We need a driverless cart for the plants our dealers serve. They move parts on wheeled racks and are short of people to push them. The cart follows the magnetic tape on the floor, reads the floor tags, drives under a rack, raises a tow pin and pulls the rack away. The opening under a rack is 550 mm wide and 295 mm high. Its socket takes a 30 mm pin and needs 20 mm of full diameter above that height. Keep the cart under 1.8 m long so it doesn't stick out, and under 190 kg for the rescue dolly. Expect 250 a year.

It tows 885 kg at 30.5 m/min for up to half the time, or 476 kg at 48.8 m/min all day. A full rack takes 178 N to keep rolling and 356 N to start. Without a rack it carries 363 kg on its top edges: 91 at the front, 136 on each side at the back. People will step on it, so allow 80 kg on one foot, and it mustn't tip over. Sometimes a rack stands crooked over the pin, and that mustn't jam anything. It turns corners of 700 mm radius, measured to its centre line. Floors are indoors, 0 to 40 °C, with steps up to 6 mm. It runs 8 hours at 200 W average from 24 V, and on two-shift sites tops itself up from our floor plates: 40 A, 70 mm wide, 10 to 14 mm high, 190 mm between centres. It must see people ahead and stop within 1 m, to IEC 60204-1 category 1.

Dealers repair these with hand tools and parts they can buy locally. Factory cost has to stay under €9,500. We weld, machine and assemble here. Around us we have foundries, moulders, tube benders, gear cutters, platers, laser shops, spring makers, board assemblers, printers and heat treaters.

## Design

## What the tunnel and the rack ask

I set the body at 490 × 275 mm. Over the door and hatch screw heads it is 491.5 × 277.8, which leaves 29 mm a side and 17 mm above.

The cart's own rolling drag is about 28 N (165 kg at 1.7 %). So the tyre must give 206 N with a full rack, and 124 N with 476 kg. That is 105 W at 30.5 m/min and 101 W at 48.8 m/min, so I use one 140 W motor for both. A full rack at full speed would need 168 W.

If power fails with a rack pushing, the brake could put 1,200 N on the pin if the tyre didn't slip, so I size the pin for that.

## Where to put the wheels, the motor and the batteries

| Choice | Taken | Rejected, and why |
|---|---|---|
| Wheels | One steered drive wheel in front, two fixed behind | Two driven wheels amidships: the batteries leave only 70 mm a side, too little for a wheel with its motor, and every drive part doubles in cost |
| Drive motor | Lying across, ahead of the wheel | Upright on the turntable: motor, brake and encoder are 183 mm long and would reach 177 + 183 = 360 mm |
| Batteries | Two 12 V, 105 Ah, side by side | End to end: 306 mm longer, so 1.9 m. A second pair for two shifts: 55 kg more, so 220 kg |
| Body | Welded sheet shell | Tube frame with skins: 30 mm tubes leave 215 mm beside the centre line, and the steered guide sensor sweeps 223 mm |

Three wheels share the weight even on an uneven floor, so no wheel needs a spring. The price is that the cart can rock. A nylon skid 10 mm above the floor under each front corner catches it after 2.3°.

Lead-acid suits the cost aim and dealers' stock. 24 V × 105 Ah = 2,520 Wh, and a shift takes 1,600 Wh. At 0 °C about 80 % of the capacity is left, which still covers it while they are new.

## Driving a 150 mm wheel

Two spur stages, 17:111 and 17:76, give 29.2:1. At 95 % efficiency the motor's 0.41 N m becomes 11.4 N m full-time, against 124 N × 0.075 m = 9.3 N m. Its 0.56 N m at half duty becomes 15.5 N m, and the full rack asks for just that.

If the brake grabs, the wheel sees 90 N m. That puts 90 / 0.0475 = 1,900 N on the second stage's teeth and about 360 MPa in the 17-tooth pinion, so the drive gears are case-hardened. The axle has a 6004 bearing on each side of the wheel. The outer one sits in a cheek that unscrews from below for a wheel change.

The brake's 3 N m would give about 1,200 N at the tyre, more than the floor holds when the deck is empty. So the motor makes the stops, and the brake holds the cart or catches a fault.

## Turning the drive

With 909 mm between the axles, a 700 mm radius needs atan(909 / 700) = 52° of steering. The range is ±90°.

Turning on the spot with the front deck load scrubs the tyre: 0.7 × 1,825 N × 0.0125 m = 16 N m. A 4.5 N m worm gearmotor through 20:100 teeth gives about 20 N m at 60°/s.

A crossed-roller ring, 55 × 120 × 15, carries weight and tipping in 15 mm of height. Four cables run round a free bow and down through its bore, so no slip ring is needed.

## A pin that waits for its socket

Only 93 mm lies between the skirt's lower edge and the pin's collar. An in-line actuator with 50 mm of stroke is longer than that, and would jam under a crooked rack.

Instead a spring lifts the pin with 85 to 41 N, and a crank roller presses it down. If the rack is off line, the pin waits under it. The crank needs about 63 N × 0.026 m = 1.6 N m at mid-stroke, and its motor gives 5. Down, it rests 10° past dead centre, so it holds without current.

Raised, the tip is at 322 mm and full diameter ends at 317. At 1,200 N the pin bends with 22 MPa where it leaves its guide, and the upper bush carries 2.6 kN, or 3.4 MPa.

## Charging and stopping

Two sprung copper shoes hang 7 mm above the floor and ride up on the plates. The drive unit clears the floor by 20 mm, so it passes over 14 mm plates.

A laser scanner looks out through a slotted guard. Scanner and stop button both go to a safety relay, which lets the motor brake and then drops the brake and the motor contactors.

## Materials and processes at 250 a year

| Pieces | Material | Process and what it asks |
|---|---|---|
| Frame, covers, doors, guards, steel brackets | S235, 2 to 10 mm | Laser and press brake, no special dies; inside radius equals thickness; powder or zinc coat |
| Drive plate, pin crank | S235, 8 and 10 mm | Laser, then precise holes in a jig |
| Turntable gear, steering pinion, axle | C45 | Turned; gears hobbed |
| Drive gears, countershaft | 16MnCr5 | Hobbed, case-hardened, ground seats |
| Gear case, cover, cheek, pin guide | 6061-T6 | Milled; casting tools don't pay here |
| Tow pin | 42CrMo4 | Turned, induction-hardened, ground, chromed |
| Spacers, collar, slewing hub | 11SMnPb30 | Turned |
| Sensor and reader brackets | 5052 | Laser, bend; no steel sheet against the tape sensor |
| Charge block; shoes | Phenolic laminate; copper | Milled |
| Sensor housing; cable comb and gear guards; potentiometer gear | ABS; PA12; acetal | Milled; printed; hobbed |
| Electrical plate | Galvanised DX51D | Laser, bend |
| Springs; boards | 304; FR4 | Coiled; etched and placed |

Motors, brake, bearings, wheels, batteries, scanner and switchgear are bought.

## Building and repairing it

The frame is welded in a jig, tapped and coated. Rear wheels, charge contacts, pin unit and nose devices follow. The drive module is built on the bench, lifted in from below and held by six M8 screws. Then come the electrical plate, control panel, batteries, doors and covers. Power leads run along the left wall, most signals along the right. The battery cover lifts off without tools.

## Check against the brief

| Target | Verdict |
|---|---|
| 550 × 295 mm opening | Met: 491.5 × 277.8 |
| Under 1.8 m | Met: 1.60 m over screw heads |
| Under 190 kg | Met: 165 kg |
| 476 kg at 48.8 m/min | Torque met: 9.3 of 11.4 N m. Speed to be tested: it needs 3,020 rpm. A winding for 3,500 rpm unloaded would turn about 3,090 at 24 V but only 2,950 at 23 V, so a low battery would cost some speed. The motor is therefore wound for 3,800: with 1 V more lost in leads and amplifier, 3,800 × 22/24 − 405 under load = 3,078 rpm, for about 9 % more current, which the amplifier is set to allow |
| 885 kg at 30.5 m/min, half the time | To be tested: it needs all of the 15.5 N m that the drive gives at half duty, which leaves no margin for heat; if it overheats, it needs a stronger motor |
| 356 N to start | To be tested: a current limit at 26.7 N m would give 356 N at the tyre, only about 328 N at the pin. So the amplifier allows 22.5 A for 5 s, and the motor's 1.1 N m becomes 30.5 N m: 407 N at the tyre, less 28 N of own drag = 379 N at the pin |
| 363 kg on the edges | Met: 25 MPa in the wall over the front opening, 82 MPa in the drive plate, and 43 MPa in the plate over the rear wheels, at its fork screw holes and with the cart's own weight; S235 yields at 235 MPa |
| 80 kg on one foot | To be tested on all covers. The front cover's back edge has no room for a bent flange over the pin guide, and may take a set without one. So a rib 25 × 4 is welded underneath, between the pin guide and the steering cables: 785 N × 0.38 m / 4 = 75 N m puts about 94 MPa in it, with 40 mm of the cover helping |
| No tipping over | Met, but it rocks: about 45 kg on the extreme front corner, or 420 N sideways on the pin, lands it on a skid. There 80 kg on that corner tips with 785 N × 0.04 m = 31 N m, and the cart's weight holds with 1,619 N × 0.2 m = 320 N m |
| 20 mm of pin above 295 | Met: 22 mm |
| Crooked rack | Met: the spring gives way |
| 700 mm radius | Met: 52° of 90° at the rear axle's middle. With the drive wheel on a 700 mm tape, 55° after a quarter turn and 81° after a half |
| Tape and floor tags | Not shown: the sensor hangs 20 mm and the reader 30 mm above the floor; their range must be matched to the buyer's tape and tags |
| 6 mm steps | Clearance met: skids clear by 4 mm, shoes by only 1 mm, but these are sprung and have ramped ends. Climbing to be tested: from standstill the drive wheel, with 95 kg on it, needs 932 N × 0.029 m = 27 N m. The drive's peak of 30.5 N m is enough for the empty cart, but 91 kg more on the wheel asks for 1,825 N × 0.029 m = 53 N m, and a full rack in tow for 27 + 356 N × 0.075 m = 54 N m. The rear wheels under a loaded deck ask for most: 3,355 N × 27 / 57.5 = 1,570 N, or 118 N m, while the tyre grips with 0.7 × 1,825 = 1,280 N. So starting against a step is missed with the deck loaded or a full rack in tow: the cart must first be backed off with the pendant, and the buyer must say before release whether that will do. If it won't, motor, gears and grip must be worked out for 118 N m, which the model doesn't have |
| 8 hours at 200 W | Met with new batteries: 63 % of capacity. Missed with old ones at 0 °C: 2,520 × 0.8 for cold × 0.8 for age × 0.9 for the 8-hour rate = 1,450 Wh. Cold sites must change them below 90 % of capacity, or top up during the shift |
| Floor plates, 10 to 14 mm high, 190 mm apart | Met: shoes at ±95 mm, with faces that travel from 7 to 17 mm above the floor |
| Two shifts | To be tested: needs about 1.7 h a day on the plates at 40 A |
| 0 to 40 °C | Battery met when new; electronics to be tested |
| See people and stop within 1 m, category 1 | The scanner sees 2.8 m. 641 kg from 0.81 m/s at 356 N takes 0.60 m, plus 0.16 m for 0.2 s of reaction; to be tested |
| Hand tools, local parts | Met for wheels, bearings and batteries; gears come from us, and whether dealers may keep these as spares is a question for the buyer |
| €9,500 | Not costed, which must be done before release. One drive module, lead-acid batteries and sheet metal without special dies serve it |

Other trade-offs: the steering mesh is greased, and left open it could crush a finger with a door off. So a printed guard, hung from the drive plate, closes it all round and from below, and a second one closes the mesh of the potentiometer's gear. To leave room for the guard's floor, the steering pinion meshes over only 11 of the turntable gear's 14 mm; 400 N at the steering's peak bends its teeth with about 57 MPa. The brake's hand release springs back, so a dead cart needs the dolly. Starting a full rack needs a friction of nearly 0.5 at the drive tyre, so wet floors must be tried; if it slips, the wheel needs a grippier tread or more weight.

design.py (build123d, millimetres) builds the pieces and their assembly, and ends with product, the parts list, where each made piece names the folder of its shop programs. Its other words: bodies: what moves as one, the first standing still; joins: how the copies of a body hold; joints: a tree, each at 0 in the pose drawn; stops: copies that meet at the end of a range; couples: gears, screws, belts and cables; followers: pushed along until they touch; rolls: how it runs on the floor; springs: their two ends; cables: drawn only; order: each copy with the way it comes from, and how far; show: about six seconds of the product at work; along: threaded on before the wire is fixed; carries: the load of its use; yearly: how many are made in a year; spec: the ratings, loads, sizes and flows of such a product; drives: what moves each axis; tools: tool points with their payload. Part 1 of 5:

FILE: design.py
"""Low-profile tunnelling tow cart: a three-wheeled, tape-guided AGV with a lifting tow pin.
x points to the cart's right, y forward from the rear face, z up from the floor."""

import functools
import math

from build123d import *


# Body
LENGTH, WIDTH, HEIGHT, SKIRT = 1473, 490, 275, 25
THIN_T, COVER_T, FRAME_T, STRIP_T, PLATE_T = 2, 3, 4, 5, 8  # sheet thicknesses; each bend's inside radius is one thickness
HALF = WIDTH / 2
INNER = HALF - FRAME_T
DECK = HEIGHT - COVER_T
FLOOR_PAN = 28
NOSE_Y, NOSE_Z = 1385, 205
REAR_OPENING = (195, 638, 138)  # from y, to y, top
REAR_OPENING_STEP = (12, 20)
FRONT_OPENING = (943, 1350, 220)
SIDE_HOLE, SIDE_HOLE_D = (266, 202), 32
LIFT_HOLE, LIFT_HOLE_D = (1375, 250), 20
STEP_HOLE, STEP_HOLE_D = (200, 252), 8
TAIL_Y, TAIL_FLANGE, TAIL_LIP = 204, 60, 30
LEAD_IN, RUBBER_FIT = 0.5, 0.97  # a rubber sleeve or cap is 3 % smaller than its seat
CLEAR = {3: 3.4, 4: 4.5, 5: 5.5, 6: 6.6, 8: 9, 10: 11, 12: 12.5}
CLINCH_HOLE = {4: 5.4, 5: 6.4, 6: 8.7}
FRAME_GAP = 1.5  # between a loose panel and the welded frame
# A skid under each front corner lands when the three-wheeled cart has rolled about 2 degrees, and clears floor steps of 6.4
SKID_AT, SKID, SKID_HEXAGON, SKID_STUD, SKID_Z, SKID_CORNER = (205, 1433), (40, 20), (19, 5), (10, 10), 10, 8

# Rear panel and top covers
REAR_SCREW_X, REAR_SCREW_Z = 227, (40, 105, 144, 217, 241)
REAR_SEAT = [(x, z) for x in (-35, 35) for z in (195, 240)]  # seat of the optional rear scanner
OVAL_AT, OVAL_W, OVAL_H, OVAL_TIP_R = (42, 120), 36, 52, 14
POST_W, POST_TOP = 28, 256
SEAM = 2
COVER_W = WIDTH - 2
HATCH_W, HATCH_Y = 424, 18
HATCH_SCREWS = [(x, y) for x in (-198, 198) for y in (45, 178)]
HATCH_SLOTS = [((-138, 52), 90, 8), ((0, 52), 22, 6)]
HATCH_HOLES, HATCH_HOLE_D = [(x, y) for x in (-50, -30) for y in (50, 72)], 5
TAIL_SCREWS = [(-228, 186), (228, 186)]
BATTERY_COVER_Y = (621, 1003)
LUG_X, LUG_W, LUG_L, COVER_LUG_Y = 222, 36, 40, 398
MIDDLE_SCREWS = [(x, y) for x in (-LUG_X, LUG_X) for y in (COVER_LUG_Y, 590)]
RAIL_SCREW_X, FRONT_SCREW_Y, COVER_STUD_Y, STUD_HOLE = 214, 1155, 958, 4.95
SIDE_TAB_Y, MIDDLE_TAB_Y, BATTERY_TAB_Y, FRONT_TAB_X, TAB_DEPTH = (1150, 1195), (485, 530), (895, 927), (125, 175), 22
SPARE_HOLE_D, SPARE_HOLE_PITCH = 4, 46  # one on each side of a cover screw
COVER_FLANGE, COVER_FLANGE_END, COVER_FLANGE_X = 28, 17, (170, 190, 233)  # depth in the middle and over the cable ways
PIN_NOTCH_W, PLUG_NOTCH_X, PLUG_NOTCH_L = 46, -99, 28  # the plug's notch runs out to the left edge
COVER_WINDOW, COVER_WINDOW_AT = (28, 16), (-55, 985)
COVER_RIB, COVER_RIB_Y = (356, 25), 1017  # under the front cover's rear edge, between the pin guide and the steering cables; front face

# Side doors
DOOR_SCREW_IN, STRIP_W, STRIP_LAP, STRIP_END = 12, 36, 14, 15
REAR_DOOR_Z, FRONT_DOOR_Z = (45, 105), (45, 185)
FINGER_HOLE, FINGER_HOLE_D = (1067, 125), 45  # in the right door
LAMP_W, LAMP_H, LAMP_SCREWS = 76, 28, 90
LEFT_LAMP, RIGHT_LAMP = (1220, 204), (1272, 121)

# Bulkheads, rails and cable ways
REAR_BULKHEAD_Y, BULKHEAD_FLANGE = 621, 46  # front faces
PIN_BULKHEAD_Y, STEP_WALL_Y = 941, 1335
RAIL_X, RAIL_IN, RAIL_Z = 186, 144, 201  # outside of the web, edge and underside of the lower flange
HIGH_WAY, LOW_WAY, WAY_D = (213, 235), (208, 110), 42
RAIL_WAY, RAIL_WAY_D = (1032, 236), 32
WAYS = [(side * x, z) for side in (-1, 1) for x, z in (HIGH_WAY, LOW_WAY)]
# P-clips hold the leads clear of the steering unit: two under the right rail, one under a lug on the right wall, and four on the front plate.
LARGE_CLIP, SMALL_CLIP, CLIP_W, CLIP_T, CLIP_REACH = 16, 11, 10, 1.2, 6  # two bores, width, wall, and from the screw to the bore
RAIL_CLIP_Y, NOSE_LUG_Y, NOSE_LUG_Z, UPPER_CLIP_Z, LOWER_CLIP_Z = (1120, 1240), 1395, 120, 146, 58
UPPER_CLIP_X, LOWER_CLIP_X = (-55, 55), (55, 140)
NOSE_CLIPS = [(x, UPPER_CLIP_Z) for x in UPPER_CLIP_X] + [(x, LOWER_CLIP_Z) for x in LOWER_CLIP_X]

# Batteries, BCI group 27
BATTERY = (169, 306, 208)
BATTERY_X, BATTERY_Y, BATTERY_Z = 86.5, 777, FLOOR_PAN + THIN_T
BATTERY_TOP = BATTERY_Z + BATTERY[2]
POLE, POLE_H = (45, 115), 6
TRAY_X, TRAY_Z, TRAY_EDGE, STRAP_W, STRAP_SCREW_X = 176, 200, 208, 60, 195
PAD, PAD_SQUEEZE = (320, 50, 3), 0.5
STRAP_TOP = BATTERY_TOP + PAD[2] - PAD_SQUEEZE + FRAME_T
# The strap floats on two shoulder screws, which seat on the tray's nuts; a spring on each presses it on batteries 204 to 212 high with 140 to 410 N.
STRAP_GAP, STRAP_BOLT, STRAP_HOLE, STRAP_SPRING, CLINCH_SHANK = 5, (8, 40), 9.5, (16, 38), 0.9
STRAP_FOOT, STRAP_HEAD = TRAY_Z + STRAP_GAP + FRAME_T, TRAY_Z - THIN_T + CLINCH_SHANK + STRAP_BOLT[1]
CONNECTOR_X, CONNECTOR_L, LEAD_PITCH = -105, 60, 22
FUSE, FUSE_Y, FUSE_TONGUE = (80, 30), 48, (88, 66)
CONNECTOR_SCREWS = [(CONNECTOR_X - back, 0) for back in (28, 48)]  # on the web between the poles
FUSE_SCREWS = [(x, FUSE_Y) for x in (-28, 28)]
STRAP_SEAT = 16
PLUG_X, PLUG_Y, PLUG_PITCH = -128, 978, 19
PLUG_SCREWS, PLUG_FOOT_SCREWS = [(PLUG_X, z) for z in (225, 240)], [(-76, z) for z in (226, 250)]  # the first pair on the web between the poles

# Rear wheels
REAR_Y, TRACK, REAR_D, REAR_W = 266, 380, 127, 51
CASTER_Z, CASTER_L, CASTER_T = 143, 140, 10
FORK_GAP, FORK_L, FORK_EAR_W = 70, 80, 54
FORK_HOLES = [(x, y) for x in (-14, 14) for y in (-56, 56)]

# Charging contacts and transponder reader
# The sprung shoes ride up on floor plates 10 to 14 high, which pass under the drive unit and between the tyres.
SHOE, SHOE_X, SHOE_Z, SHOE_TRAVEL, SHOE_RAMP = (30, 90, 16), 95, 7, 10, (22, 8)
SHOE_TOP = SHOE_Z + SHOE[2]
SHOE_GUIDE_Y, SHOE_GUIDE, SHOE_GUIDE_PLAY = (-28, 28), (8, 50), 0.1  # shoulder screws, ISO 7379
SHOE_SPRING_D, SHOE_SPRING_WIRE, SHOE_SPRING_COILS, SHOE_SPRING_FREE, SHOE_SPRING_POCKET = 11, 1, 6, 28, (12, 12)
SHOE_SPRING_L = SHOE_TRAVEL + SHOE_SPRING_POCKET[1]
SHOE_LUG_T, SHOE_LUG_REACH, SHOE_LUG_H, SHOE_WASHER_T, LUG_WINDOW = 1.6, 12, 24, 0.5, (32, 18)
CHARGE_Z, CHARGE_BLOCK = SHOE_TOP + SHOE_GUIDE[1], (220, 80, SHOE_GUIDE[1] - SHOE_TRAVEL)
SHOE_GUIDES = [(x, y) for x in (-SHOE_X, SHOE_X) for y in SHOE_GUIDE_Y]
BLOCK_SCREWS = [(x, y) for x in (-45, 45) for y in (-25, 25)]
CHARGE_FEET = [(x, y) for x in (-92, 92) for y in (-25, 25)]
READER_Y, READER_Z, READER, READER_LEAD_D = 540, 70, (80, 80, 40), 5
READER_SCREWS = [(x, y) for x in (-30, 30) for y in (-30, 30)]
READER_FOOT_SCREWS = [(-25, 100), (25, 100)]
TAIL_RAIL_Y, CHARGE_CONTACTOR_Z = 163, 215
SENSE_FUSE_AT, SENSE_FUSE_EARS = (64, 220), 42

# Tow pin
# Of the pin's play, the chrome takes 0.02 and the pressing of the bushes up to 0.04; a mandrel of 30.00 then sizes the bushes in line.
PIN_Y, PIN_D, PIN_PLAY, STROKE = 985, 30, 0.1, 50
COLLAR_D, COLLAR_T, COLLAR_TOP, PRESS = 76, 10, 128, 0.05
# The collar is pressed down over the shank onto the pin's head, which is sunk in its underside; the roller and the upper stop both drive it against this head.
PIN_HEAD_D, PIN_HEAD_T, HEAD_RECESS_D = 36, 5, 37
COLLAR_Z = COLLAR_TOP - COLLAR_T
GUIDE, GUIDE_Z, BUSH_D, BUSH_L = (50, 70, 84), COLLAR_TOP + STROKE, 36, 25
GUIDE_SCREWS, GUIDE_THREAD = [(x, GUIDE_Z + z) for x in (-13, 13) for z in (15, GUIDE[2] - 15)], 21
WIPER, WIPER_LIP, WIPER_GRIP = (38, 5), 3, 0.3  # with the pin down, the lip still lies 2 below the taper of its tip
SPRING_Z, SPRING_D, SPRING_WIRE, SPRING_COILS, SPRING_FREE = 45, 22, 2, 20, 170
ROD_D, ROD_L, ROD_THREAD, PIN_BORE, OVERTRAVEL = 12, 130, 16, 16, 3  # the rod guides only the spring, and stands clear in the pin
THROW, ROLLER_D, ROLLER_W, CRANK_T, CRANK_HUB_R, CRANK_END_R, CRANK_SHAFT_D = 26, 16, 11, 10, 12, 7.5, 10
# With the pin down, the crank lies past its dead centre and the spring leans it on a buffered stop; with the pin up, it stands at a second one.
# At each end a sensor sees the roller's stud 7 degrees before the stop, and the braked motor runs out in 4.
OVER_CENTRE, CRANK_STOP, CRANK_STOP_REACH, BUFFER_D, CRANK_PIN = 10, (10, 20), 22, 16, (3, 24)
CRANK_SENSOR, CRANK_SENSOR_X, CRANK_SENSOR_NUT = (5, 30), -57, (7, 2.5)
CRANK_SWING, PIN_DIP = 180 + OVER_CENTRE, THROW * (1 - math.cos(math.radians(OVER_CENTRE)))
CRANK_X, CRANK_Y, CRANK_Z = -40, PIN_Y + 12, COLLAR_TOP + ROLLER_D / 2 + THROW - PIN_DIP
PIN_MOTOR_X, PIN_MOTOR_L, PIN_MOTOR_PILOT, PIN_MOTOR_PCD = -64, 120, 22, 35
SWITCH_X, SWITCH_GAP, SWITCH_L = 48, 2, 50
SWITCH_Z = [COLLAR_TOP - COLLAR_T / 2 + up for up in (0, STROKE)]
PIN_BRACKET_SCREWS = [(-30, 165), (30, 165), (-18, 92), (18, 92)]

# Steering
STEER_Y, STEER_RANGE, STEER_MODULE, TURNTABLE_TEETH, PINION_TEETH, POT_TEETH = 1175, 90, 2, 100, 20, 18
BACKLASH = 0.1
TURNTABLE_Z, TURNTABLE_T, TURNTABLE_PAD, TURNTABLE_BORE, TURNTABLE_EDGE = 160, 17, 3, 48, 6
RING_BORE, RING_D, RING_H, RING_PCD, RING_SUNK, RING_RELIEF = 55, 120, 15, (65, 105), 2, (92, 1)  # crossed-roller ring RU85
RING_Z = TURNTABLE_Z + TURNTABLE_T - RING_SUNK
DRIVE_PLATE_Z, DRIVE_PLATE_W, DRIVE_PLATE_Y, DRIVE_PLATE_BORE = RAIL_Z - PLATE_T, 360, (-130, 90), 52
HUB_Z, HUB_BORE = RING_Z + RING_H, 44
DRIVE_PLATE_SCREWS = [(x, y) for x in (-161, 161) for y in (-100, -15, 70)]
PINION_ANGLE, POT_ANGLE, STOP_R, STOP_ANGLE, STOP_PIN = 225, 315, 80, 12, (10, 22)  # the stops meet at 92.7 degrees
STOP_PIN_HOLE = 9.98  # the pins hang in through holes, so these are reamed undersize for a press fit
PINION_Z, PINION_FACE, PINION_HUB, PINION_BORE, PINION_PIN_D = 166, 12, (28, 12), 12, 4
POT_GEAR_Z, POT_GEAR_FACE, POT_GEAR_HUB, POT_SHAFT_D, POT_PIN_D = 166, 9, (24, 10), 6, 2
# A guard hangs from the drive plate round each mesh of the turntable gear; its floor lies above all that turns under this gear.
# Its reach from the steering axis (from, to) and width; underside; wall and floor; gap to the gear; its ears' reach, screw pitch and thickness
GEAR_GUARD, GEAR_GUARD_Z, GEAR_GUARD_T, GEAR_GUARD_GAP, GEAR_GUARD_EAR = (91, 148, 56), 162, (3, 2), 2, (120, 72, 5)
MOTOR_PLATE, MOTOR_PLATE_SLOTS = (114, 68), [(x, y) for x in (-47, 47) for y in (-22, 22)]
STEER_MOTOR_SCREWS, STEER_MOTOR_PILOT = [(x, y) for x in (-21, 21) for y in (-21, 21)], 24
POT_PLATE, POT_PLATE_SLOTS = (28, 80), [(0, -30), (0, 30)]
# The cables to the turntable run from two connectors on the loop bracket round a free bow and down the bearing's bore, about 0.5 m to the comb.
LOOP_X, LOOP_Y, LOOP_W, LOOP_BOW, LOOP_Z = 124, -85, 38, 140, {"power": 252, "signal": 226}
LOOP_SCREWS = [(LOOP_X + x, -116) for x in (-10, 10)]
LOOP_CONNECTOR, LOOP_BEND = (20, 34, 22), 7.5  # thread, length behind and before the bracket; bend radius in diameters
# Each cable's diameter, connector, height in it, and x under the turntable
LOOP = {"motor": (7, "power", -2.5, 1), "brake": (4, "power", 4, -7), "encoder": (4, "signal", 3, -13), "guide": (5, "signal", -2.5, 13)}
LANES = {name: row[-1] for name, row in LOOP.items()}
CABLE_DROP, CABLE_GRIP, DROP_Y = 4, 0.5, (0, 9)
COMB, COMB_Y, COMB_SCREWS = (58, 10, 14), 41, [(-24, 0), (24, 0)]
TYRE_GUARD_W, TYRE_GUARD_T, TYRE_GUARD_GAP, TYRE_GUARD_END = 38, 2, 4, -26

# Wheel drive: its pieces lie with X forward, Y up and Z along the axle, from the wheel's centre
WHEEL_D, WHEEL_W, WHEEL_BORE, JOURNAL_D, COUNTER_D = 150, 50, 25, 20, 12
FIRST_STAGE, SECOND_STAGE = (1, 17, 111), (1.25, 17, 76)  # module, pinion, gear
TRAIN_ANGLE = 15
MOUNT_Y = TURNTABLE_Z - WHEEL_D / 2
CASE_Z, CASE_STEP, CASE_FLOOR, CASE_TOP, CASE_COVER_T = 30, (75, 45), 51, 86, 12
CASE_FRONT = 160
CASE_OUTLINE = [(-56, MOUNT_Y), (-56, -55), (96, -55), (CASE_FRONT, -6), (CASE_FRONT, MOUNT_Y)]
CASE_CORNER_R, CASE_POCKET_R, RELIEF_D, RELIEF_L = 12, (50.5, 58.5, 32), 22, 1.5
CASE_SCREWS = [(-45, 74), (20, 76), (148, 73), (148, 0), (104, -35), (30, -47), (-45, -44)]
CASE_DOWELS = [(-47, 50), (100, 74)]
CASE_MOUNTS, CHEEK_MOUNTS = [(-36, 40), (36, 40), (-30, 72), (5, 72)], [(-42, -40), (42, -40)]  # X, Z
CASE_PINS = [(-21, 40), (21, 40)]
CHEEK_Z, CHEEK_T, CHEEK_W, CHEEK_R, CHEEK_BAR, CHEEK_LIP = -50, 20, 104, 28, 25, (36, 5)
SEAL, SEAL_LEAD_IN = (25, 35, 7), (0.9, 2)  # the axle's taper of 24 degrees for the seal's lip: rise and length
OUTPUT_Z, OUTPUT_FACE, FIRST_Z, FIRST_FACE = 53, 14, 73, 10
END_WASHER, SPACER_D = (26, 5), 26
BEARING_FIT, SEAT_FIT = 0.01, 0.02  # interference on a shaft and in a housing
DOWEL_D, DOWEL_PLAY, DOWEL_SLOT = 6, 0.04, 7  # a dowel is tight in one piece and slips into the other
MOTOR_D, MOTOR_L, MOTOR_NECK_D, MOTOR_SHAFT_D, MOTOR_PILOT, MOTOR_PCD = 80, 125, 12, 8, 32, 50  # the neck reaches up to the pinion's hub
BRAKE_L, BRAKE_PCD, BRAKE_LEVER, ENCODER_D, ENCODER_L, ENCODER_PCD = 38, 66, 78, 44, 20, 34
MOTOR_PINION_HUB, SPRING_PIN_D = (14, 10), 3
WHEEL_KEY, OUTPUT_KEY, FIRST_KEY = (8, 7, 36, 4), (6, 6, OUTPUT_FACE - 0.5, 3.5), (4, 4, FIRST_FACE - 0.5, 2.5)  # DIN 6885 B, cut from cold-drawn bar: width, height, length, depth in the shaft
BEARINGS = {6001: (12, 28, 8, 17.1), 6004: (20, 42, 12, 27), 6201: (12, 32, 10, 18.4)}  # sealed, 2RS: bore, outside, width, inner ring

# Guide sensor
SENSOR, SENSOR_Z, SENSOR_AHEAD, SENSOR_POCKET, SENSOR_POCKET_R = (170, 36, 22), 20, 188, (142, 28, 14), 5.5
GUIDE_BOARD_THREAD, POTTING_H = 6.5, 10.5  # the board is screwed into blind holes, and potted with its plug
SENSOR_SCREWS, SENSOR_FOOT_SCREWS = [(-78, 0), (78, 0)], [(15, 66), (48, 66)]  # the second pair as Y, Z on the gear case
GUIDE_BOARD, GUIDE_BOARD_HOLES, HALL_COUNT, HALL_PITCH = (136, 24), [(-63, 0), (63, 0)], 7, 18
GUIDE_PLUG, SENSOR_WAY_D, BOARD_T, BOARD_R = (LANES["guide"], 4), 18, 1.6, 3

# Nose
PANEL_Y, PANEL_Z, PANEL_SLOPE, PANEL_LIP_Y, PANEL_LIP_Z = 1358, 233, 15, 1472, 186
BUTTON_HOLE = 22.3  # IEC 60947-5-1
ROWS, COLUMNS, OUTER_COLUMN = (38, 86), (116, 68, 20), 194
BUTTONS = {"start": (COLUMNS[0], ROWS[0]), "halt": (COLUMNS[1], ROWS[0]), "blank 1": (COLUMNS[2], ROWS[0]),
           "e-stop": (COLUMNS[0], ROWS[1]), "selector": (COLUMNS[1], ROWS[1]), "blank 2": (COLUMNS[2], ROWS[1]),
           "horn": (OUTER_COLUMN, ROWS[0]), "pendant": (-OUTER_COLUMN, ROWS[0]),
           "antenna 1": (-OUTER_COLUMN, ROWS[1]), "antenna 2": (OUTER_COLUMN, ROWS[1])}
LEGEND, LEGEND_AT, LEGENDS = (44, 46, 0.8), (0, -4), ("start", "halt", "selector", "e-stop")
PENDANT_FLANGE, PENDANT_PITCH = (44, 30, 3), 34
SCREEN_AT, SCREEN_CUTOUT, SCREEN_BEZEL = (-88, 60), (116, 84), (142, 108)
SCREEN_SCREWS = [(x, y) for x in (-65, 65) for y in (-48, 48)]
LEDGE_X, LEDGE, LEDGE_AT, LEDGE_PITCH = 228, (26, 104), 61, 84
PANEL_SCREWS = [(x, LEDGE_AT + y * LEDGE_PITCH / 2) for x in (-LEDGE_X, LEDGE_X) for y in (-1, 1)]
FRONT_TOP, GUARD_TOP, GUARD_REACH, GUARD_W, GUARD_Z = PANEL_LIP_Z - FRAME_GAP, 198, 122, 136, 40
BEAM_GAP, BEAM_GAP_Y, GUARD_SEAM = (64, 104), 46, 1  # the window begins behind the scanner's axis
LOWER_GUARD_SCREWS, UPPER_GUARD_SCREWS = ([(x, z) for x in (-85, 85) for z in heights] for heights in ((52,), (122, 172)))
GUARD_SCREWS = LOWER_GUARD_SCREWS + UPPER_GUARD_SCREWS
SCANNER_AXIS, SCANNER_Z = 58, (46, 110, 198)
SCANNER_SCREWS, SCANNER_PLUG_Z = [(x, z) for x in (-35, 35) for z in (125, 170)], 140
BEACON_Z, BEACON_SCREWS = 250, (-22, 22)
NOSE_BLOCK, RADIO, NOSE_EARS = (180, 102), (-180, 102), 92

# Electrical plate
SHELF_Z, SHELF_W, SHELF_Y, SHELF_EAR_Y = CASTER_Z + CASTER_T, 330, (215, 570), 550
SHELF_TOP, READER_WAY = SHELF_Z + THIN_T, (158, 550)
SHELF_SCREWS = [(-146, 322), (146, 322), (-LUG_X, SHELF_EAR_Y), (LUG_X, SHELF_EAR_Y)]
DIN_Y, DIN_L, DIN_SCREWS, DIN_SHOULDER, DIN_SEAT = 262, 410, (-150, 0, 150), 48, (416, 60)  # EN 60715, 35 x 7.5
END_CLAMP_W, POWER_TERMINAL_W, BREAKER_W, MODULE_W, WIDE_MODULE_W, SAFETY_RELAY_W, STRIP_OF_12_W = 9.5, 27, 18, 22.5, 32, 45, 75
# The devices stand side by side between two end clamps.
DIN_ROW = [END_CLAMP_W, *[POWER_TERMINAL_W] * 2, WIDE_MODULE_W, *[BREAKER_W] * 4, MODULE_W, WIDE_MODULE_W, MODULE_W, SAFETY_RELAY_W, MODULE_W, STRIP_OF_12_W, END_CLAMP_W]
(LEFT_CLAMP_X, PLUS, MINUS, DIODE_X, *BREAKERS, PIN_RELAY_X, CONVERTER_X, SPEED_MONITOR_X, SAFETY_RELAY_X, FIELD_MODULE_X, STRIP_X,
 RIGHT_CLAMP_X) = (sum(DIN_ROW[:k]) + (width - sum(DIN_ROW)) / 2 for k, width in enumerate(DIN_ROW))
BIG_CLAMP_Y, SMALL_CLAMPS, CLAMP_DEPTH = 31, [(-7, 17), (7, 17), (0, 28)], 10  # of a power terminal: in each shoulder, and in each end
CONTACTORS, CONTACTOR_EARS = [(-26, 372), (-110, 372)], 66
AMPLIFIERS, AMPLIFIER, AMPLIFIER_EARS = [(-116, 485), (-32, 485)], (76, 130, 28), 118
BOARD_AT, BOARD, STANDOFF_L = (86, 455), (130, 170), 10
BOARD_HOLES = [(x, y) for x in (-59, 59) for y in (-79, 0, 79)]
BOARD_PLUGS = {"supply": (-38, -74), "coils": (-16, -74), "charge": (8, -74), "brake": (30, -76), "safety": (54, -50), "nose": (54, -20), "reader": (54, 20),
               "guide": (54, 52), "pot": (8, 74), "lamps": (-20, 74), "drive": (-54, 52), "steer": (-54, 22), "encoder": (-54, -15)}

UP, DOWN, RIGHT, LEFT, AHEAD, BACK = (0, 0, 1), (0, 0, -1), (1, 0, 0), (-1, 0, 0), (0, 1, 0), (0, -1, 0)
HANGING = (Align.CENTER, Align.CENTER, Align.MAX)


def polar(radius, angle, centre=(0, 0)):
    return centre[0] + radius * math.cos(math.radians(angle)), centre[1] + radius * math.sin(math.radians(angle))


def circle_of(diameter, count, start=0, centre=(0, 0)):
    return [polar(diameter / 2, start + 360 * k / count, centre) for k in range(count)]


def shifted(spots, by):
    return [(x + by[0], y + by[1]) for x, y in spots]


def centres(module, *teeth):
    return module * sum(teeth) / 2


def door_screws(opening, heights):
    return [(y, z) for y in (opening[0] + DOOR_SCREW_IN, opening[1] - DOOR_SCREW_IN) for z in heights]


def pair(centre, pitch):
    return shifted([(-pitch / 2, 0), (pitch / 2, 0)], centre)


PINION_AT = polar(centres(STEER_MODULE, TURNTABLE_TEETH, PINION_TEETH), PINION_ANGLE)
POT_AT = polar(centres(STEER_MODULE, TURNTABLE_TEETH, POT_TEETH), POT_ANGLE)
STOPS = [polar(STOP_R, angle) for angle in (STOP_ANGLE, 180 - STOP_ANGLE)]
GEAR_GUARD_SCREWS = [polar(side * GEAR_GUARD_EAR[1] / 2, angle + 90, polar(GEAR_GUARD_EAR[0], angle)) for angle in (PINION_ANGLE, POT_ANGLE) for side in (-1, 1)]
INNER_RING_SCREWS, OUTER_RING_SCREWS = (circle_of(pcd, 8, 22.5) for pcd in RING_PCD)
COUNTER_AT = polar(centres(*SECOND_STAGE), TRAIN_ANGLE)
MOTOR_AT = polar(centres(*FIRST_STAGE), TRAIN_ANGLE, COUNTER_AT)
MOTOR_SCREWS, BRAKE_SCREWS, ENCODER_SCREWS = circle_of(MOTOR_PCD, 4, 45), circle_of(BRAKE_PCD, 3, 30), circle_of(ENCODER_PCD, 2)
PIN_MOTOR_SCREWS = circle_of(PIN_MOTOR_PCD, 4, 45)
CRANK_LEAN = math.degrees(math.acos((CRANK_HUB_R - CRANK_END_R) / THROW))  # between the crank's arm and the normal of a flank
CRANK_ENDS = (OVER_CENTRE - 90, 90)
CRANK_STOPS = [polar(CRANK_STOP_REACH, arm + side * (CRANK_LEAN - 90), polar(CRANK_HUB_R + BUFFER_D / 2, arm + side * CRANK_LEAN, (CRANK_Y, CRANK_Z)))
               for arm, side in zip(CRANK_ENDS, (1, -1))]
CRANK_SENSORS = [polar(THROW, arm, (CRANK_Y, CRANK_Z)) for arm in CRANK_ENDS]
SENSE_FUSE_SCREWS = shifted([(0, -SENSE_FUSE_EARS / 2), (0, SENSE_FUSE_EARS / 2)], SENSE_FUSE_AT)
PENDANT_SCREWS = pair(BUTTONS["pendant"], PENDANT_PITCH)
AMPLIFIER_SCREWS = [(0, -AMPLIFIER_EARS / 2), (0, AMPLIFIER_EARS / 2)]
RAIL_SCREWS = [(x, DIN_Y) for x in DIN_SCREWS]
DEVICE_SCREWS = [spot for at in CONTACTORS for spot in pair(at, CONTACTOR_EARS)] + [spot for at in AMPLIFIERS for spot in shifted(AMPLIFIER_SCREWS, at)]
PANEL = Plane((0, PANEL_Y, PANEL_Z), RIGHT, (0, math.sin(math.radians(PANEL_SLOPE)), math.cos(math.radians(PANEL_SLOPE))))


# Sketches and features that many pieces share

def level(z):
    """Sketch plane x, y at a height; it looks up."""
    return Plane.XY.offset(z)


def along(x):
    """Sketch plane y, z; it looks to the right."""
    return Plane.YZ.offset(x)


def across(y):
    """Sketch plane x, z; it looks to the rear."""
    return Plane.XZ.offset(-y)


def outline(corners, radius=0):
    """A polygon with rounded corners; a third number is that corner's own radius."""
    with BuildSketch() as sketch:
        with BuildLine():
            Polyline([c[:2] for c in corners], close=True)
        make_face()
        radii = [c[2] if len(c) > 2 else radius for c in corners]
        for r in sorted(set(radii) - {0}):
            spots = [Vector(c[:2]) for c, own in zip(corners, radii) if own == r]
            fillet([v for v in sketch.vertices() if any((Vector(v) - s).length < 1e-4 for s in spots)], r)
    return sketch.sketch


def mirrored(half):
    """The corners of an outline that is symmetric about its second axis, from those of one side."""
    return half + [(-c[0], *c[1:]) for c in reversed(half)]


def rect(u0, u1, v0, v1, radius=0):
    return outline([(u0, v0), (u1, v0), (u1, v1), (u0, v1)], radius)


def centred(size, radius=0, at=(0, 0)):
    return rect(at[0] - size[0] / 2, at[0] + size[0] / 2, at[1] - size[1] / 2, at[1] + size[1] / 2, radius)


def discs(spots, diameter):
    with BuildSketch() as sketch:
        with Locations(*spots):
            Circle(diameter / 2)
    return sketch.sketch


def slots(spots, length, width, angle=0):
    with BuildSketch() as sketch:
        with Locations(*spots):
            SlotOverall(length, width, rotation=angle)
    return sketch.sketch


def hexagon(flats):
    with BuildSketch() as sketch:
        RegularPolygon(flats / 2, 6, major_radius=False)
    return sketch.sketch


def folded(face, t):
    """Section of bent sheet: one face runs through the given corners, and the metal lies to its left."""
    spots = [Vector(p) for p in face]
    ways = [(b - a).normalized() for a, b in zip(spots, spots[1:])]
    lefts = [Vector(-w.Y, w.X) for w in ways]
    mitres = [lefts[0], *((a + b) / (1 + a.dot(b)) for a, b in zip(lefts, lefts[1:])), lefts[-1]]
    radii = [(0, 0), *((2 * t, t) if a.cross(b).Z > 0 else (t, 2 * t) for a, b in zip(ways, ways[1:])), (0, 0)]
    near = [(p.X, p.Y, r[0]) for p, r in zip(spots, radii)]
    far = [(p.X + m.X * t, p.Y + m.Y * t, r[1]) for p, m, r in zip(spots, mitres, radii)]
    return outline(near + far[::-1])


def teeth(module, count):
    """Outline of a 20 degree involute spur gear with a tooth on +X."""
    pitch, angle = module * count / 2, math.radians(20)
    base, tip, root = pitch * math.cos(angle), pitch + module, pitch - 1.25 * module
    involute = lambda a: math.tan(a) - a
    half = lambda r: math.degrees((math.pi * module - 2 * BACKLASH) / (4 * pitch) + involute(angle) - involute(math.acos(min(base / r, 1))))
    start = max(base, root + 0.35 * module)
    radii = [start, (start + tip) / 2, tip]
    foot = half(start) + math.degrees(0.2 * module / root)
    edges = []
    for k in range(count):
        turn = 360 * k / count
        for side in (-1, 1):
            edges.append(Edge.make_line(polar(root, turn + side * foot), polar(start, turn + side * half(start))))
            edges.append(Edge.make_three_point_arc(*(polar(r, turn + side * half(r)) for r in radii)))
        edges.append(Edge.make_three_point_arc(polar(tip, turn - half(tip)), polar(tip, turn), polar(tip, turn + half(tip))))
        edges.append(Edge.make_three_point_arc(polar(root, turn + foot), polar(root, turn + 180 / count), polar(root, turn + 360 / count - foot)))
    with BuildSketch() as sketch:
        make_face(edges)
    return sketch.sketch


def pad(plane, shape, height, mode=Mode.ADD):
    """Extrudes a shape from a plane, along the way it looks."""
    with BuildSketch(plane) as sketch:
        add(shape)
    extrude(sketch.sketch, amount=height, dir=plane.z_dir, mode=mode)


def cut(plane, shape, depth):
    """Cuts a shape in behind a plane."""
    pad(plane, shape, -depth, Mode.SUBTRACT)


def holes(plane, spots, diameter, depth):
    cut(plane, discs(spots, diameter), depth)


def turned(profile, mode=Mode.ADD):
    """Revolves corners (radius, z) about Z."""
    with BuildSketch(Plane.XZ) as sketch:
        add(outline(profile))
    revolve(sketch.sketch, Axis.Z, mode=mode)


def countersinks(plane, spots, size, depth):
    """Holes for ISO 10642 screws."""
    with Locations(*(plane.location * Pos(*spot) for spot in spots)):
        CounterSinkHole((size + 1) / 2, 1.12 * size, depth, counter_sink_angle=90)


def seat_bore(at, z, diameter, depth, from_below=False):
    """A bore along Z with a lead-in, for a bearing, a seal or a pilot."""
    with Locations(Pos(*at, z) * Rot(180 * from_below, 0, 0)):
        Cylinder(diameter / 2, depth, align=HANGING, mode=Mode.SUBTRACT)
        Cone(diameter / 2, diameter / 2 + LEAD_IN, LEAD_IN, align=HANGING, mode=Mode.SUBTRACT)


def stepped(steps, edge=LEAD_IN):
    """Profile of a shaft from rows (diameter, from, to), with both ends chamfered."""
    corners = [(d / 2, z) for d, *ends in steps for z in ends]
    (r0, z0), (r1, z1) = corners[0], corners[-1]
    return [(r0 - edge, z0), (r0, z0 + edge), *corners[1:-1], (r1, z1 - edge), (r1 - edge, z1)]


def solid_of(profile):
    return [(0, profile[0][1]), *profile, (0, profile[-1][1])]


def bore_of(diameter, z0, z1, edge=LEAD_IN):
    """A through bore with a lead-in at each end."""
    r = diameter / 2
    return solid_of([(r + edge, z0), (r, z0 + edge), (r, z1 - edge), (r + edge, z1)])


def cross_hole(shaft, z, diameter):
    """For a spring pin, along X."""
    holes(along(shaft / 2), [(0, z)], diameter, shaft)


def keyway_depth(bore, key):
    """From the axis to the floor of the hub's keyway."""
    return bore / 2 + key[1] - key[3] + 0.3


def keyway(bore, key, top, depth):
    cut(level(top), rect(0, keyway_depth(bore, key), -key[0] / 2, key[0] / 2), depth)


def keyseat(shaft, key, z):
    """Its straight part is as long as the key."""
    cut(along(shaft / 2 + 3), slots([(0, z)], key[2] + key[0], key[0], 90), key[3] + 3)


# Welded frame

def make_right_wall():
    (r0, r1, r_top), (f0, f1, f_top), (step_y, step_z) = REAR_OPENING, FRONT_OPENING, REAR_OPENING_STEP
    bend, relief = DECK - 2 * FRAME_T, DECK - 3 * FRAME_T
    with BuildPart() as part:
        pad(along(0), outline([
            (FRAME_T, SKIRT), (r0, SKIRT), (r0, r_top - step_z), (r0 + step_y, r_top - step_z), (r0 + step_y, r_top), (r1, r_top, 3), (r1, SKIRT),
            (f0, SKIRT), (f0, f_top, 3), (f1, f_top, 3), (f1, SKIRT), (LENGTH, SKIRT, 3), (LENGTH, NOSE_Z, 10), (NOSE_Y, DECK, 20),
            (TAIL_Y + FRAME_T, DECK), (TAIL_Y + FRAME_T, relief, 1.5), (TAIL_Y, relief, 1.5), (TAIL_Y, bend), (FRAME_T, bend)]), -FRAME_T)
        pad(across(TAIL_Y), folded([(0, relief - FRAME_T), (0, DECK), (-TAIL_FLANGE, DECK)], FRAME_T), TAIL_Y - FRAME_T)
        mitre = TAIL_LIP + FRAME_GAP
        cut(level(DECK), outline([(-2 * FRAME_T, FRAME_T), (-FRAME_T - mitre, mitre), (-TAIL_FLANGE, mitre), (-TAIL_FLANGE, FRAME_T)]), FRAME_T)
        holes(along(0), [SIDE_HOLE], SIDE_HOLE_D, FRAME_T)
        holes(along(0), [LIFT_HOLE], LIFT_HOLE_D, FRAME_T)
        holes(level(DECK), [(x - HALF, y) for x, y in HATCH_SCREWS if x > 0], CLINCH_HOLE[5], FRAME_T)
        holes(level(DECK), [(x - HALF, y) for x, y in TAIL_SCREWS if x > 0], 6.5, FRAME_T)
    return part.part


def make_left_wall():
    with BuildPart() as part:
        add(make_right_wall())
        mirror(about=Plane.YZ, mode=Mode.REPLACE)
    return part.part


def make_rear_post():
    with BuildPart() as part:
        pad(across(PLATE_T), rect(-POST_W / 2, POST_W / 2, SKIRT, POST_TOP, 1), PLATE_T)
        holes(across(0), [(0, z) for z in REAR_SCREW_Z], 8, PLATE_T)
    return part.part


def door_strip(heights):
    span = heights[1] - heights[0]
    with BuildPart() as part:
        edge = DOOR_SCREW_IN + STRIP_LAP
        pad(level(0), rect(-edge, STRIP_W - edge, -span / 2 - STRIP_END, span / 2 + STRIP_END, 2), STRIP_T)
        holes(level(STRIP_T), [(0, -span / 2), (0, span / 2)], 5, STRIP_T)
    return part.part


def make_short_door_strip():
    return door_strip(REAR_DOOR_Z)


def make_long_door_strip():
    return door_strip(FRONT_DOOR_Z)


def make_lug():
    with BuildPart() as part:
        edge = INNER - LUG_X
        pad(level(0), outline([(edge, -LUG_L / 2), (edge, LUG_L / 2), (edge - LUG_W, LUG_L / 2, 8), (edge - LUG_W, -LUG_L / 2, 8)]), -PLATE_T)
        holes(level(0), [(0, 0)], 4, PLATE_T)
    return part.part


def make_skid_plate():
    """A gusset between a side wall and the front plate, with its corner cut back for their weld."""
    out, back = INNER - SKID_AT[0], -SKID[0] / 2
    with BuildPart() as part:
        pad(level(0), outline([(back, back, 16), (out, back), (out, out - SKID_CORNER), (out - SKID_CORNER, out), (back, out)]), PLATE_T)
        holes(level(PLATE_T), [(0, 0)], SKID_STUD[0], PLATE_T)
    return part.part


def make_panel_ledge():
    with BuildPart() as part:
        pad(level(0), centred(LEDGE, 1), -PLATE_T)
        holes(level(0), [(0, -LEDGE_PITCH / 2), (0, LEDGE_PITCH / 2)], 5, PLATE_T)
    return part.part


def make_rear_bulkhead():
    notch = REAR_DOOR_Z[1] + STRIP_END + 2
    with BuildPart() as part:
        pad(along(-INNER), folded([(0, FLOOR_PAN), (0, DECK), (-BULKHEAD_FLANGE, DECK)], FRAME_T), 2 * INNER)
        for side in (-1, 1):
            cut(across(-FRAME_T), rect(side * (INNER - STRIP_T), side * INNER, FLOOR_PAN, notch), FRAME_T)
            cut(across(-FRAME_T), rect(side * 50, side * 160, 60, 225, 20), FRAME_T)
        holes(across(-FRAME_T), WAYS, WAY_D, FRAME_T)
        holes(across(-FRAME_T), READER_FOOT_SCREWS, 4, FRAME_T)
        holes(level(DECK), [(x, y - REAR_BULKHEAD_Y) for x, y in MIDDLE_SCREWS if y > COVER_LUG_Y], 4, FRAME_T)
    return part.part


def make_pin_bulkhead():
    notch = FRONT_DOOR_Z[1] + STRIP_END + 2
    back = across(-PLATE_T)
    with BuildPart() as part:
        pad(across(0), outline(mirrored([(INNER - STRIP_T, FLOOR_PAN), (INNER - STRIP_T, notch), (INNER, notch), (INNER, DECK)])), PLATE_T)
        for side in (-1, 1):
            cut(back, rect(side * 70, side * 162, 55, 195, 20), PLATE_T)
        holes(back, WAYS, WAY_D, PLATE_T)
        holes(back, PIN_BRACKET_SCREWS, 6, PLATE_T)
        holes(back, PLUG_FOOT_SCREWS, 5, PLATE_T)
        countersinks(back, GUIDE_SCREWS, 8, PLATE_T)
    return part.part


def make_battery_tray():
    length = PIN_BULKHEAD_Y - PLATE_T - REAR_BULKHEAD_Y
    rim = TRAY_Z - THIN_T
    with BuildPart() as part:
        section = [(-TRAY_EDGE, rim), (-TRAY_X, rim), (-TRAY_X, FLOOR_PAN), (TRAY_X, FLOOR_PAN), (TRAY_X, rim), (TRAY_EDGE, rim)]
        pad(across(length / 2), folded(section, THIN_T), length)
        holes(level(TRAY_Z), pair((0, 0), 2 * STRAP_SCREW_X), CLINCH_HOLE[6], THIN_T)
    return part.part


def drive_rail():
    length = STEP_WALL_Y - FRAME_T - PIN_BULKHEAD_Y
    with BuildPart() as part:
        section = [(RAIL_IN, RAIL_Z), (RAIL_X, RAIL_Z), (RAIL_X, DECK - FRAME_T), (INNER, DECK - FRAME_T)]
        pad(across(length), folded(section, FRAME_T), length)
        cut(level(DECK), rect(INNER - 12, INNER + 5, SIDE_TAB_Y[0] - 4 - PIN_BULKHEAD_Y, SIDE_TAB_Y[1] + 4 - PIN_BULKHEAD_Y, 2), FRAME_T)
        holes(level(DECK), [(RAIL_SCREW_X, FRONT_SCREW_Y - PIN_BULKHEAD_Y)], 4, FRAME_T)
        holes(level(DECK), [(RAIL_SCREW_X, COVER_STUD_Y - PIN_BULKHEAD_Y)], CLEAR[6], FRAME_T)
        holes(along(RAIL_X), [(RAIL_WAY[0] - PIN_BULKHEAD_Y, RAIL_WAY[1])], RAIL_WAY_D, FRAME_T)
        holes(level(RAIL_Z + FRAME_T), [(x, y + STEER_Y - PIN_BULKHEAD_Y) for x, y in DRIVE_PLATE_SCREWS if x > 0], 10, FRAME_T)
    return part.part


def make_right_rail():
    with BuildPart() as part:
        add(drive_rail())
        holes(level(DECK), [(RAIL_SCREW_X, y - PIN_BULKHEAD_Y) for y in RAIL_CLIP_Y], 4, FRAME_T)
    return part.part


def make_left_rail():
    with BuildPart() as part:
        add(drive_rail())
        mirror(about=Plane.YZ, mode=Mode.REPLACE)
    return part.part


def make_step_wall():
    with BuildPart() as part:
        pad(across(0), rect(-INNER, INNER, RAIL_Z, DECK, 1), FRAME_T)
        holes(across(-FRAME_T), [(x, BEACON_Z) for x in BEACON_SCREWS], CLEAR[4], FRAME_T)
        holes(across(-FRAME_T), [(0, BEACON_Z)], 12, FRAME_T)
        holes(across(-FRAME_T), [STEP_HOLE], STEP_HOLE_D, FRAME_T)
    return part.part


def make_front_plate():
    back = across(-FRAME_T)
    with BuildPart() as part:
        pad(across(0), rect(-INNER, INNER, SKIRT, FRONT_TOP, 1), FRAME_T)
        holes(back, GUARD_SCREWS, CLINCH_HOLE[5], FRAME_T)
        holes(back, pair(NOSE_BLOCK, NOSE_EARS) + pair(RADIO, NOSE_EARS) + NOSE_CLIPS, 4, FRAME_T)
        cut(back, slots(SCANNER_SCREWS, 9, CLEAR[5], 90), FRAME_T)
        holes(back, [(0, SCANNER_PLUG_Z)], 26, FRAME_T)
    return part.part


def make_caster_plate():
    top = level(CASTER_T)
    with BuildPart() as part:
        pad(level(0), centred((2 * INNER, CASTER_L), 1), CASTER_T)
        holes(top, [spot for wheel in pair((0, 0), TRACK) for spot in shifted(FORK_HOLES, wheel)], 10, CASTER_T)
        holes(top, CHARGE_FEET, 5, CASTER_T)
        holes(top, [(x, y - REAR_Y) for x, y in SHELF_SCREWS if y < SHELF_EAR_Y], 4, CASTER_T)
        holes(top, shifted(RAIL_SCREWS, (0, -REAR_Y)), 12, CASTER_T)
    return part.part


# Skin

def oval():
    """The opening in the rear panel: four arcs."""
    a, b, r = OVAL_H / 2, OVAL_W / 2, OVAL_TIP_R
    flank = (a * a + b * b - 2 * a * r) / (2 * (b - r))
    u, v = polar(r, math.degrees(math.atan2(a - r, flank - b)), (0, a - r))
    with BuildSketch() as sketch:
        with BuildLine():
            for s in (-1, 1):
                ThreePointArc(*shifted([(u, s * v), (0, s * a), (-u, s * v)], OVAL_AT))
                ThreePointArc(*shifted([(s * u, v), (s * b, 0), (s * u, -v)], OVAL_AT))
        make_face()
    return sketch.sketch


def make_rear_panel():
    lip, bend, relief = HALF - 14, DECK - 2 * FRAME_T, DECK - 3 * FRAME_T
    with BuildPart() as part:
        pad(across(0), outline(mirrored([(HALF, SKIRT, 3), (HALF, bend + FRAME_T, 5), (lip + FRAME_T, bend + FRAME_T),
                                         (lip + FRAME_T, relief, 1.5), (lip, relief, 1.5), (lip, bend)])), -FRAME_T)
        pad(along(-lip), folded([(TAIL_LIP, DECK), (0, DECK), (0, relief - FRAME_T)], FRAME_T), 2 * lip)
        for side in (-1, 1):
            cut(level(DECK), outline([(side * lip, 2 * FRAME_T), (side * lip, TAIL_LIP), (side * (lip - TAIL_LIP + 2 * FRAME_T), TAIL_LIP)]), FRAME_T)
        holes(across(0), [(side * REAR_SCREW_X, z) for side in (-1, 1) for z in REAR_SCREW_Z], CLEAR[8], FRAME_T)
        holes(across(0), REAR_SEAT, 9, FRAME_T)
        cut(across(0), oval(), FRAME_T)
    return part.part


def make_rear_hatch():
    with BuildPart() as part:
        pad(level(0), rect(-HATCH_W / 2, HATCH_W / 2, HATCH_Y, TAIL_Y, 4), COVER_T)
        holes(level(COVER_T), HATCH_SCREWS, 6.5, COVER_T)
        holes(level(COVER_T), HATCH_HOLES, HATCH_HOLE_D, COVER_T)
        for at, length, width in HATCH_SLOTS:
            cut(level(COVER_T), slots([at], length, width), COVER_T)
    return part.part


def side_tabs(y0, y1):
    """Two tabs, bent down from a cover, that locate it between the walls."""
    x, t = INNER - FRAME_GAP, COVER_T
    for s in (-1, 1):
        cut(level(t), rect(s * (x - 3 * t), s * HALF, y0 - t, y1 + t, 1), t)
        section = [(s * x, t - TAB_DEPTH), (s * x, t), (s * (x - 4 * t), t)]
        pad(across(y1), folded(section[::s], t), y1 - y0)


def rear_flange(y):
    """A cover's rear edge has no ledge under it, and is bent down to carry a foot or a load from wall to wall."""
    (deep, shallow, end), t = COVER_FLANGE_X, COVER_T
    cut(level(t), rect(-end - t, end + t, y - 2 * t, y + 3 * t, 1), t)
    pad(along(-end), folded([(y + 4 * t, t), (y, t), (y, t - COVER_FLANGE)], t), 2 * end)
    for s in (-1, 1):
        low, high = t - COVER_FLANGE, t - COVER_FLANGE_END
        cut(across(y), outline([(s * deep, low), (s * shallow, high, 10), (s * end, high), (s * end, low)]), t)


def cover_screw_holes(spots):
    countersinks(level(COVER_T), spots, 4, COVER_T)
    holes(level(COVER_T), [(x, y + side * SPARE_HOLE_PITCH / 2) for x, y in spots for side in (-1, 1)], SPARE_HOLE_D, COVER_T)


def make_middle_cover():
    with BuildPart() as part:
        pad(level(0), rect(-COVER_W / 2, COVER_W / 2, TAIL_Y + SEAM, BATTERY_COVER_Y[0] - SEAM, 3), COVER_T)
        rear_flange(TAIL_Y + SEAM)
        side_tabs(*MIDDLE_TAB_Y)
        cover_screw_holes(MIDDLE_SCREWS)
    return part.part


def make_battery_cover():
    (back, front), half = BATTERY_COVER_Y, COVER_W / 2
    notch = front - PLUG_NOTCH_L
    with BuildPart() as part:
        pad(level(0), outline([(-half, back), (half, back), (half, front), (PLUG_NOTCH_X, front), (PLUG_NOTCH_X, notch), (-half, notch)], 3), COVER_T)
        rear_flange(BATTERY_COVER_Y[0] + FRAME_GAP)  # turned round, the cover stands on this flange and doesn't seat
        side_tabs(*BATTERY_TAB_Y)
        cut(level(COVER_T), slots([(0, PIN_Y + PIN_NOTCH_W / 2)], 2 * PIN_NOTCH_W, PIN_NOTCH_W, 90), COVER_T)
        cut(level(COVER_T), centred(COVER_WINDOW, 3, COVER_WINDOW_AT), COVER_T)
        holes(level(COVER_T), pair((0, COVER_STUD_Y), 2 * RAIL_SCREW_X), STUD_HOLE, COVER_T)
    return part.part


def make_front_cover():
    (x0, x1), front_tab, t = FRONT_TAB_X, STEP_WALL_Y - FRAME_T - FRAME_GAP, COVER_T
    with BuildPart() as part:
        pad(level(0), rect(-COVER_W / 2, COVER_W / 2, BATTERY_COVER_Y[1] + SEAM, STEP_WALL_Y, 3), t)
        side_tabs(*SIDE_TAB_Y)
        for s in (-1, 1):
            cut(level(t), rect(s * (x0 - t), s * (x1 + t), front_tab - 3 * t, STEP_WALL_Y + t, 1), t)
            pad(along(s * x0), folded([(front_tab, t - TAB_DEPTH), (front_tab, t), (front_tab - 4 * t, t)], t), s * (x1 - x0))
        cover_screw_holes(pair((0, FRONT_SCREW_Y), 2 * RAIL_SCREW_X))
    return part.part

def make_cover_rib():
    width, depth = COVER_RIB
    with BuildPart() as part:
        pad(across(0), rect(-width / 2, width / 2, -depth, 0, 1), FRAME_T)
    return part.part


def make_rear_door():
    (y0, y1, top), (step_y, step_z), gap = REAR_OPENING, REAR_OPENING_STEP, FRAME_GAP
    with BuildPart() as part:
        pad(along(0), outline([(y0 + gap, SKIRT), (y1 - gap, SKIRT), (y1 - gap, top - gap), (y0 + step_y + gap, top - gap),
                               (y0 + step_y + gap, top - step_z - gap), (y0 + gap, top - step_z - gap)], 2), THIN_T)
        holes(along(THIN_T), door_screws(REAR_OPENING, REAR_DOOR_Z), 6.5, THIN_T)
    return part.part


def front_door(lamp, window_h):
    (y0, y1, top), gap = FRONT_OPENING, FRAME_GAP
    with BuildPart() as part:
        pad(along(0), rect(y0 + gap, y1 - gap, SKIRT, top - gap, 2), THIN_T)
        holes(along(THIN_T), door_screws(FRONT_OPENING, FRONT_DOOR_Z), 6.5, THIN_T)
        cut(along(THIN_T), rect(lamp[0] - LAMP_W / 2 - 0.5, lamp[0] + LAMP_W / 2 + 0.5, lamp[1] - LAMP_H / 2 - 0.5, lamp[1] - LAMP_H / 2 + window_h, 2), THIN_T)
        holes(along(THIN_T), pair(lamp, LAMP_SCREWS), CLEAR[4], THIN_T)
    return part.part


def make_left_front_door():
    return front_door(LEFT_LAMP, LAMP_H + 5)


def make_right_front_door():
    with BuildPart() as part:
        add(front_door(RIGHT_LAMP, LAMP_H + 0.5))
        holes(along(THIN_T), [FINGER_HOLE], FINGER_HOLE_D, THIN_T)
    return part.part


def make_control_panel():
    width, brow = 2 * (INNER - FRAME_GAP), PANEL_Z - (PANEL_LIP_Y - PANEL_Y) * math.tan(math.radians(PANEL_SLOPE))
    with BuildPart() as part:
        pad(along(-width / 2), folded([(PANEL_LIP_Y, PANEL_LIP_Z), (PANEL_LIP_Y, brow), (PANEL_Y, PANEL_Z), (STEP_WALL_Y + FRAME_GAP, PANEL_Z)], COVER_T), width)
        holes(PANEL, list(BUTTONS.values()), BUTTON_HOLE, COVER_T)
        cut(PANEL, centred(SCREEN_CUTOUT, 2, SCREEN_AT), COVER_T)
        holes(PANEL, shifted(SCREEN_SCREWS, SCREEN_AT) + PENDANT_SCREWS, 3, COVER_T)
        holes(PANEL, PANEL_SCREWS, 6.5, COVER_T)
    return part.part


def guard(bottom, top, t, fixings):
    half, foot = GUARD_W / 2, fixings[-1][0] + 12
    with BuildPart() as part:
        pad(level(bottom), folded([(foot, t), (half, t), (half, GUARD_REACH), (-half, GUARD_REACH), (-half, t), (-foot, t)], t), top - bottom)
        holes(across(0), fixings, 6.5, t)
    return part.part


def make_upper_guard():
    with BuildPart() as part:
        add(guard(BEAM_GAP[0] + GUARD_SEAM, GUARD_TOP, COVER_T, UPPER_GUARD_SCREWS))
        cut(along(GUARD_W / 2), rect(BEAM_GAP_Y, GUARD_REACH + 10, GUARD_Z, BEAM_GAP[1], 3), GUARD_W)
    return part.part


def make_lower_guard():
    return guard(GUARD_Z, BEAM_GAP[0], STRIP_T, LOWER_GUARD_SCREWS)


# Brackets

def make_tail_rail():
    top, half, web = DECK - FRAME_T, INNER - FRAME_T, SENSE_FUSE_AT[0] + 12
    with BuildPart() as part:
        pad(along(-half), folded([(TAIL_Y - 2, top), (TAIL_RAIL_Y, top), (TAIL_RAIL_Y, CHARGE_CONTACTOR_Z - 25)], COVER_T), 2 * half)
        for side in (-1, 1):
            cut(across(TAIL_RAIL_Y), rect(side * web, side * HALF, 150, top - 24, 6), COVER_T)
        holes(level(top), TAIL_SCREWS, CLINCH_HOLE[5], COVER_T)
        holes(level(top), [(x, y) for x, y in HATCH_SCREWS if y > TAIL_RAIL_Y], 12, COVER_T)
        holes(across(TAIL_RAIL_Y), pair((0, CHARGE_CONTACTOR_Z), CONTACTOR_EARS) + SENSE_FUSE_SCREWS, CLINCH_HOLE[4], COVER_T)
    return part.part
